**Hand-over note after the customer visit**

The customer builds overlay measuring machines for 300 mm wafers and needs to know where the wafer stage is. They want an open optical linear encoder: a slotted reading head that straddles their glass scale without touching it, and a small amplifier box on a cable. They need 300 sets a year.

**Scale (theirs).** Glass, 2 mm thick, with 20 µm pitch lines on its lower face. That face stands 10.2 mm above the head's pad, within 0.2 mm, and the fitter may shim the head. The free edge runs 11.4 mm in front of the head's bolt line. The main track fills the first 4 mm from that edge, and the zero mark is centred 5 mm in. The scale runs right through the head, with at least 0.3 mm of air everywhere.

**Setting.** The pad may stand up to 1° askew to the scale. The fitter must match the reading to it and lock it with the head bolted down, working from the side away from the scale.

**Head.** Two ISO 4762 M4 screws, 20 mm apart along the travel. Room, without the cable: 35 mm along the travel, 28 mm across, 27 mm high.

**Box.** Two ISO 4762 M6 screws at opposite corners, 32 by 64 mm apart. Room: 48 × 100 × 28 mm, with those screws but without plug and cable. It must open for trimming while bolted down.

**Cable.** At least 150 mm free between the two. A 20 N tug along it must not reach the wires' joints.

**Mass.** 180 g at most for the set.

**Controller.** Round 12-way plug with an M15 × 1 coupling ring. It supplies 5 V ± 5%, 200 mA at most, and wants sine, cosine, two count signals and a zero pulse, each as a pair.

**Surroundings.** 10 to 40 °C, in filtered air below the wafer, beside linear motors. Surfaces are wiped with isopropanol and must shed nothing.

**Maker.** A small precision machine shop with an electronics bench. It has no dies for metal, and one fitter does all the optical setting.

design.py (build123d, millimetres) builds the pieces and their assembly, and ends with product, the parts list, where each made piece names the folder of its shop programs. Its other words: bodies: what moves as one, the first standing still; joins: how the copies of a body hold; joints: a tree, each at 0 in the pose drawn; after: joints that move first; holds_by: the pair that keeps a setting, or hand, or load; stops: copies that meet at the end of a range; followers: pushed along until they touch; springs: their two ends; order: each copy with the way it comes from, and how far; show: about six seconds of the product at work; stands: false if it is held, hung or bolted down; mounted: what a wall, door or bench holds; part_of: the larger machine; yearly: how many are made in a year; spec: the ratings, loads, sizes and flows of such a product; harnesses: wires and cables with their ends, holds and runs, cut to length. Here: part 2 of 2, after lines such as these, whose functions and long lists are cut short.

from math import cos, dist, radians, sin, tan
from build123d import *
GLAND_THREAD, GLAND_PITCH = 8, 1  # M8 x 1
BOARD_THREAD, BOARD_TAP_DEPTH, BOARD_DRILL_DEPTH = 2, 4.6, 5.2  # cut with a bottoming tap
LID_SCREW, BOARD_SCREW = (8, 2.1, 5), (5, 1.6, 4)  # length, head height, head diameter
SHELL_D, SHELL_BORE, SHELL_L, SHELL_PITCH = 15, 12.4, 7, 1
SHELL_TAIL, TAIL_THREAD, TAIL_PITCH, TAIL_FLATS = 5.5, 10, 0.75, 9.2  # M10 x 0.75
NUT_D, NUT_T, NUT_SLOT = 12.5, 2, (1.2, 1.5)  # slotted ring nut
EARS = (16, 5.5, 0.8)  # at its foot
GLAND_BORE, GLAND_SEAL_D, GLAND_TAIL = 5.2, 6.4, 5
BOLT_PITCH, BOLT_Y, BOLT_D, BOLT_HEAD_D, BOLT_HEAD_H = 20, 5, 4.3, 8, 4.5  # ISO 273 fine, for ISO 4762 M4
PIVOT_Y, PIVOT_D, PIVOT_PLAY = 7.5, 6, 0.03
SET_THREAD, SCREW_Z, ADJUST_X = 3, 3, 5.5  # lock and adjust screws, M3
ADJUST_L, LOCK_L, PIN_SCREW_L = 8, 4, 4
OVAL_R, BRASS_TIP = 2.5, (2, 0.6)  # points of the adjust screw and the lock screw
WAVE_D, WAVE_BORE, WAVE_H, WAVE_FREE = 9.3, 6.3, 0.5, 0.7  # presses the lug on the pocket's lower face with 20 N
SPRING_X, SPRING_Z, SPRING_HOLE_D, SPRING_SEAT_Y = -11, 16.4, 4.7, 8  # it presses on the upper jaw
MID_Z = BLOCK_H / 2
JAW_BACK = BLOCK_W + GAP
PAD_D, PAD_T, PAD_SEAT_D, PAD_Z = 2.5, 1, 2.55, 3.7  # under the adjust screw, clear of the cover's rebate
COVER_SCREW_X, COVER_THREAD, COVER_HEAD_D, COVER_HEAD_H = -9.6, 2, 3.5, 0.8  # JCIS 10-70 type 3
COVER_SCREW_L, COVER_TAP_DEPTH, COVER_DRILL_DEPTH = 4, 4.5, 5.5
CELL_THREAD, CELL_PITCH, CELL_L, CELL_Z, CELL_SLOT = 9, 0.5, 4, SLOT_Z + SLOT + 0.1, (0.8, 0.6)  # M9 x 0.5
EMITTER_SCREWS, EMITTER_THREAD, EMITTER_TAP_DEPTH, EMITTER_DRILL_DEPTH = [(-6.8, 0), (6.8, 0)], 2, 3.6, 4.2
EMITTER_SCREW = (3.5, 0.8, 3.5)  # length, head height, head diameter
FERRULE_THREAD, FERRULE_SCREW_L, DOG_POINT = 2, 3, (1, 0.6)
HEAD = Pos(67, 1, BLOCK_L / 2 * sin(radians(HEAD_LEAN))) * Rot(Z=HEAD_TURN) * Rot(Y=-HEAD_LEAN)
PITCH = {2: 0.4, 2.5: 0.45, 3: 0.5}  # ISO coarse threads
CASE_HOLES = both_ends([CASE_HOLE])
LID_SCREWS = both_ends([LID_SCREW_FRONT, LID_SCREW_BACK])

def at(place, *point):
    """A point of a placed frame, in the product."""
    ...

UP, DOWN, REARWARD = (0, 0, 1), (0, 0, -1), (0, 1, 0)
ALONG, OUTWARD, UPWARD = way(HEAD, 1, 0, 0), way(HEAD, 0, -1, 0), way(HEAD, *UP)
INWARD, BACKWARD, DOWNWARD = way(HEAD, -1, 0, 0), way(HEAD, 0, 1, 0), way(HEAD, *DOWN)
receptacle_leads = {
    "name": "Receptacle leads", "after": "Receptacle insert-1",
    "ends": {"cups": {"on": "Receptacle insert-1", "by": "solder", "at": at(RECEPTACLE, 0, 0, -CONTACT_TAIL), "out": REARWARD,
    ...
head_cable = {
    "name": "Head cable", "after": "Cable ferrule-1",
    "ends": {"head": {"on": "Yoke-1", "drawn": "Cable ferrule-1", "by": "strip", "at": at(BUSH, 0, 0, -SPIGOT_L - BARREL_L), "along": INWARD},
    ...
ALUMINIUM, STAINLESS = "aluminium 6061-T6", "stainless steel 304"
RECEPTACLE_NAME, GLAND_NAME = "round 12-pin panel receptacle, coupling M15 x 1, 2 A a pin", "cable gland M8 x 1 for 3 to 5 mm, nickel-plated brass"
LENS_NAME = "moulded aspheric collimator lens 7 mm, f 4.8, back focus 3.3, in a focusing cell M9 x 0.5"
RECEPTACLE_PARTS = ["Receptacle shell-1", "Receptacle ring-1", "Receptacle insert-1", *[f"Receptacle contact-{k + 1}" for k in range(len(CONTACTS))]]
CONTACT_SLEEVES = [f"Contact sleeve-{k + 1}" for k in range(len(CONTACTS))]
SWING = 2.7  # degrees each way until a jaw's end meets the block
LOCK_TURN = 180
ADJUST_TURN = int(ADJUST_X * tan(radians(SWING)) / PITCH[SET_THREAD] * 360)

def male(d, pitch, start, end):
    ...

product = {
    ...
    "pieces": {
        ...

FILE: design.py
        "Spring washer": {"bought": "spring washer DIN 127 for M2.5", "material": "stainless spring steel 301", "finish": "stainless steel"},
        "Board screw": {"bought": f"ISO7045 M{BOARD_THREAD}x{BOARD_SCREW[0]}", "finish": "brass"},
        "Receptacle shell": {"bought": RECEPTACLE_NAME, "material": "brass", "finish": "nickel",
                             "threads": [male(TAIL_THREAD, TAIL_PITCH, 0, -SHELL_TAIL), male(SHELL_D, SHELL_PITCH, SHELL_L, EARS[2])]},
        "Receptacle nut": {"bought": f"slotted ring nut M{TAIL_THREAD} x {TAIL_PITCH}", "material": "brass", "finish": "nickel", "threads": [{**male(TAIL_THREAD, TAIL_PITCH, 0, NUT_T), "male": False}]},
        "Receptacle ring": {"bought": RECEPTACLE_NAME, "material": "rubber NBR", "finish": "black rubber"},
        "Receptacle insert": {"bought": RECEPTACLE_NAME, "material": "PBT-GF30", "finish": "black plastic"},
        "Receptacle contact": {"bought": RECEPTACLE_NAME, "material": "phosphor bronze", "finish": "gold"},
        "Contact sleeve": {"bought": "heat-shrink tubing 1.2 / 0.6, clear", "material": "PVDF", "finish": "clear"},
        "Shield tag": {"bought": "solder tag for M2, angled, tinned brass", "material": "brass", "finish": "tin"},
        "Cable gland": {"bought": GLAND_NAME, "material": "brass", "finish": "nickel", "threads": [male(GLAND_THREAD, GLAND_PITCH, 0, -GLAND_TAIL)]},
        "Gland seal": {"bought": GLAND_NAME, "material": "rubber NBR", "finish": "black rubber"},
        "Pin screw": {"bought": f"ISO4026 M3x{PIN_SCREW_L}", "finish": "stainless steel"},
        "Lock screw": {"bought": f"brass-tipped socket set screw M3 x {LOCK_L}", "material": STAINLESS, "finish": "stainless steel",
                       "threads": [male(SET_THREAD, PITCH[SET_THREAD], 0, BRASS_TIP[1] - LOCK_L)]},
        "Adjust screw": {"bought": f"oval-point socket set screw M3 x {ADJUST_L}, hardened", "material": "stainless steel 420", "finish": "stainless steel",
                         "threads": [male(SET_THREAD, PITCH[SET_THREAD], 0, 0.5 - ADJUST_L)]},
        "Thrust pad": {"bought": f"lapped carbide contact pad {PAD_D} x {PAD_T}", "material": "tungsten carbide", "finish": "steel"},
        "Wave washer": {"bought": f"wave washer {WAVE_BORE} x {WAVE_D} x 0.15, free height {WAVE_FREE}, 20 N at {WAVE_H}", "material": "stainless spring steel 301", "finish": "stainless steel"},
        "Ferrule screw": {"bought": f"dog-point socket set screw ISO 4028 M2 x {FERRULE_SCREW_L}", "material": STAINLESS, "finish": "stainless steel",
                          "threads": [male(FERRULE_THREAD, PITCH[FERRULE_THREAD], 0, DOG_POINT[1] - FERRULE_SCREW_L)]},
        "Cover screw": {"bought": f"countersunk precision screw JCIS 10-70 type 3, M2 x {COVER_SCREW_L}", "material": STAINLESS, "finish": "stainless steel",
                        "threads": [male(COVER_THREAD, PITCH[COVER_THREAD], -COVER_HEAD_H, -COVER_SCREW_L)]},
        "Emitter screw": {"bought": f"pan-head precision screw JCIS 10-70 type 3, M2 x {EMITTER_SCREW[0]}", "material": STAINLESS, "finish": "stainless steel",
                          "threads": [male(EMITTER_THREAD, PITCH[EMITTER_THREAD], 0, -EMITTER_SCREW[0])]},
        "Lens": {"bought": LENS_NAME, "material": "glass", "finish": "clear", "grams": 0.2},
        "Lens cell": {"bought": LENS_NAME, "material": ALUMINIUM, "finish": "black anodised aluminium", "threads": [male(CELL_THREAD, CELL_PITCH, 0, CELL_L)]},
    },
    "bodies": {
        "frame": ["Case-1", "Mount block-1"],
        "yoke": ["Yoke-1", "Pivot pin-1", "Pin screw-1", "Thrust pad-1", "Lens-1", "Lens cell-1", "Emitter board-1", "Emitter screw-1", "Emitter screw-2", "Upper cover-1",
                 "Detector board-1", "Index grating-1", "Cable ferrule-1", "Ferrule screw-1", "Cable bush-1", "Lower cover-1", "Cover screw-1"],
        "lock screw": ["Lock screw-1"],
        "adjust screw": ["Adjust screw-1"],
    },
    "joins": [
        # The grating is bonded alike at both its ends, so that warmth leaves its middle where it is.
        *[[copy, "Yoke-1", "glue"] for copy in ("Index grating-1", "Thrust pad-1", "Upper cover-1", "Detector board-1", "Cable bush-1")],
        ["Lens-1", "Lens cell-1", "glue"], ["Label-1", "Mount block-1", "glue"],
        # Anaerobic sealant shuts the two ports.
        ["Receptacle shell-1", "Case-1", "glue"], ["Cable gland-1", "Case-1", "glue"],
        *[[copy, "Receptacle shell-1", "press"] for copy in ("Receptacle ring-1", "Receptacle insert-1")],
        *[[copy, "Receptacle insert-1", "press"] for copy in RECEPTACLE_PARTS[3:]],
        *[[*pair, "press"] for pair in zip(CONTACT_SLEEVES, RECEPTACLE_PARTS[3:])],  # shrunk on
    ],
    # The pivot, its thrust faces and the adjust screw run in a film of PFPE clean-room grease
    # Both screws can be backed right out; their ranges are the working ones
    "joints": [
        {"name": "lock", "type": "screw", "on": "frame", "moves": "lock screw", "at": at(HEAD, 0, 0, SCREW_Z), "axis": OUTWARD, "pitch": PITCH[SET_THREAD], "range": [0, LOCK_TURN]},
        {"name": "adjust", "type": "screw", "on": "frame", "moves": "adjust screw", "at": at(HEAD, ADJUST_X, 0, SCREW_Z), "axis": BACKWARD, "pitch": PITCH[SET_THREAD],
         "range": [-ADJUST_TURN, ADJUST_TURN], "after": {"lock": LOCK_TURN}},
        {"name": "yaw", "type": "hinge", "on": "frame", "moves": "yoke", "at": at(HEAD, 0, PIVOT_Y, MID_Z), "axis": UPWARD, "range": [-SWING, SWING],
         "after": {"lock": LOCK_TURN}, "holds_by": ["Lock screw-1", "Pivot pin-1"]},
    ],
    "stops": [{"joint": "lock", "at": 0, "between": ["Lock screw-1", "Pivot pin-1"]},
              *[{"joint": "yaw", "at": end, "between": ["Yoke-1", "Mount block-1"]} for end in (-SWING, SWING)]],
    "followers": [{"joint": "yaw", "between": ["Thrust pad-1", "Adjust screw-1"], "toward": -1}],
    "springs": [{"copy": "Return spring-1", "from": ["frame", at(HEAD, SPRING_X, SPRING_SEAT_Y, SPRING_Z)], "to": ["yoke", at(HEAD, SPRING_X, JAW_BACK, SPRING_Z)]}],
    "harnesses": [receptacle_leads, head_cable],
    "order": [
        {"put": ["Case-1"]},
        {"group": "receptacle", "steps": [{"put": RECEPTACLE_PARTS}, {"put": CONTACT_SLEEVES, "from": [0, 1, 0], "travel": 5}]},
        {"put": ["@receptacle"], "from": [0, -1, 0], "travel": 15},
        {"put": ["Receptacle nut-1"], "path": [[0, 5, 0], [0, 0, 20]]},
        {"put": ["Cable gland-1", "Gland seal-1"], "from": [0, 1, 0], "travel": 15},
        {"put": ["Mount block-1"], "from": UP, "travel": 30},
        {"put": ["Return spring-1"], "from": BACKWARD, "travel": 12},
        {"group": "jaws", "steps": [
            {"put": ["Yoke-1"]},
            {"put": ["Thrust pad-1"], "from": OUTWARD, "travel": 15},
            {"put": ["Index grating-1"], "from": UPWARD, "travel": 18},
            {"put": ["Lens cell-1", "Lens-1"], "from": UPWARD, "travel": 15},
            {"put": ["Cable ferrule-1"], "from": ALONG, "travel": 12},
            {"put": ["Ferrule screw-1"], "from": OUTWARD, "travel": 15},
            {"put": ["Cable bush-1"], "from": ALONG, "travel": 8},
            {"put": ["Detector board-1"], "from": DOWNWARD, "travel": 15},
            {"put": ["Emitter board-1"], "from": UPWARD, "travel": 10},
            # On a master scale the cell is turned for the largest signal, and the board is shifted until a change of gap moves the reading no more; then both are locked.
            {"put": ["Emitter screw-1", "Emitter screw-2"], "from": UPWARD, "travel": 10},
            {"put": ["Upper cover-1"], "from": UPWARD, "travel": 10},
            {"put": ["Lower cover-1"], "from": INWARD, "travel": 32},
            {"put": ["Cover screw-1"], "from": DOWNWARD, "travel": 10},
            {"put": ["Wave washer-1"], "from": UPWARD, "travel": 10}]},
        {"put": ["@jaws"], "from": BACKWARD, "travel": 15},
        {"put": ["Pivot pin-1"], "from": UPWARD, "travel": 28},
        {"put": ["Pin screw-1", "Adjust screw-1", "Lock screw-1"], "from": OUTWARD, "travel": 16},
        {"put": ["Label-1"], "from": OUTWARD, "travel": 8},
        {"put": ["Amplifier board-1"], "from": UP, "travel": 20},
        {"put": ["Shield tag-1"], "from": UP, "travel": 5},
        {"put": ["Board screw-1", "Board screw-2"], "from": UP, "travel": 20},
        {"put": ["Lid seal-1"], "from": UP, "travel": 10},
        {"put": ["Lid-1"], "from": UP, "travel": 15},
        {"put": [f"Spring washer-{k + 1}" for k in range(len(LID_SCREWS))], "from": UP, "travel": 10},
        {"put": [f"Lid screw-{k + 1}" for k in range(len(LID_SCREWS))], "from": UP, "travel": 15},
    ],
    "show": [
        {"light": True, "seconds": 0.5},
        {"move": {"lock": LOCK_TURN}, "seconds": 1},
        {"move": {"adjust": ADJUST_TURN}, "seconds": 1},
        {"move": {"adjust": -ADJUST_TURN}, "seconds": 1.5},
        {"move": {"adjust": 0}, "seconds": 1},
        {"move": {"lock": 0}, "seconds": 1},
    ],
    "stands": False,
    "mounted": ["Case-1", "Mount block-1"],
    "spec": {
        "volts": 5, "watts": 0.9, "grams": 156, "range_c": [10, 40], "wafer": 300,
        "work": [{"drive": "adjust", "by": "finger", "out": "yaw", "travel": 2 * SWING}],  # the fingers turn a 1.5 mm hexagon key
        "mates": [["Mount block-1", f"holes {BOLT_PITCH}"], ["Case-1", f"holes {dist(*CASE_HOLES):.1f}"],
                  ["Receptacle shell-1", f"M{SHELL_D}x{SHELL_PITCH}"], ["Yoke-1", "glass scale 2 mm thick"]],
    },
}
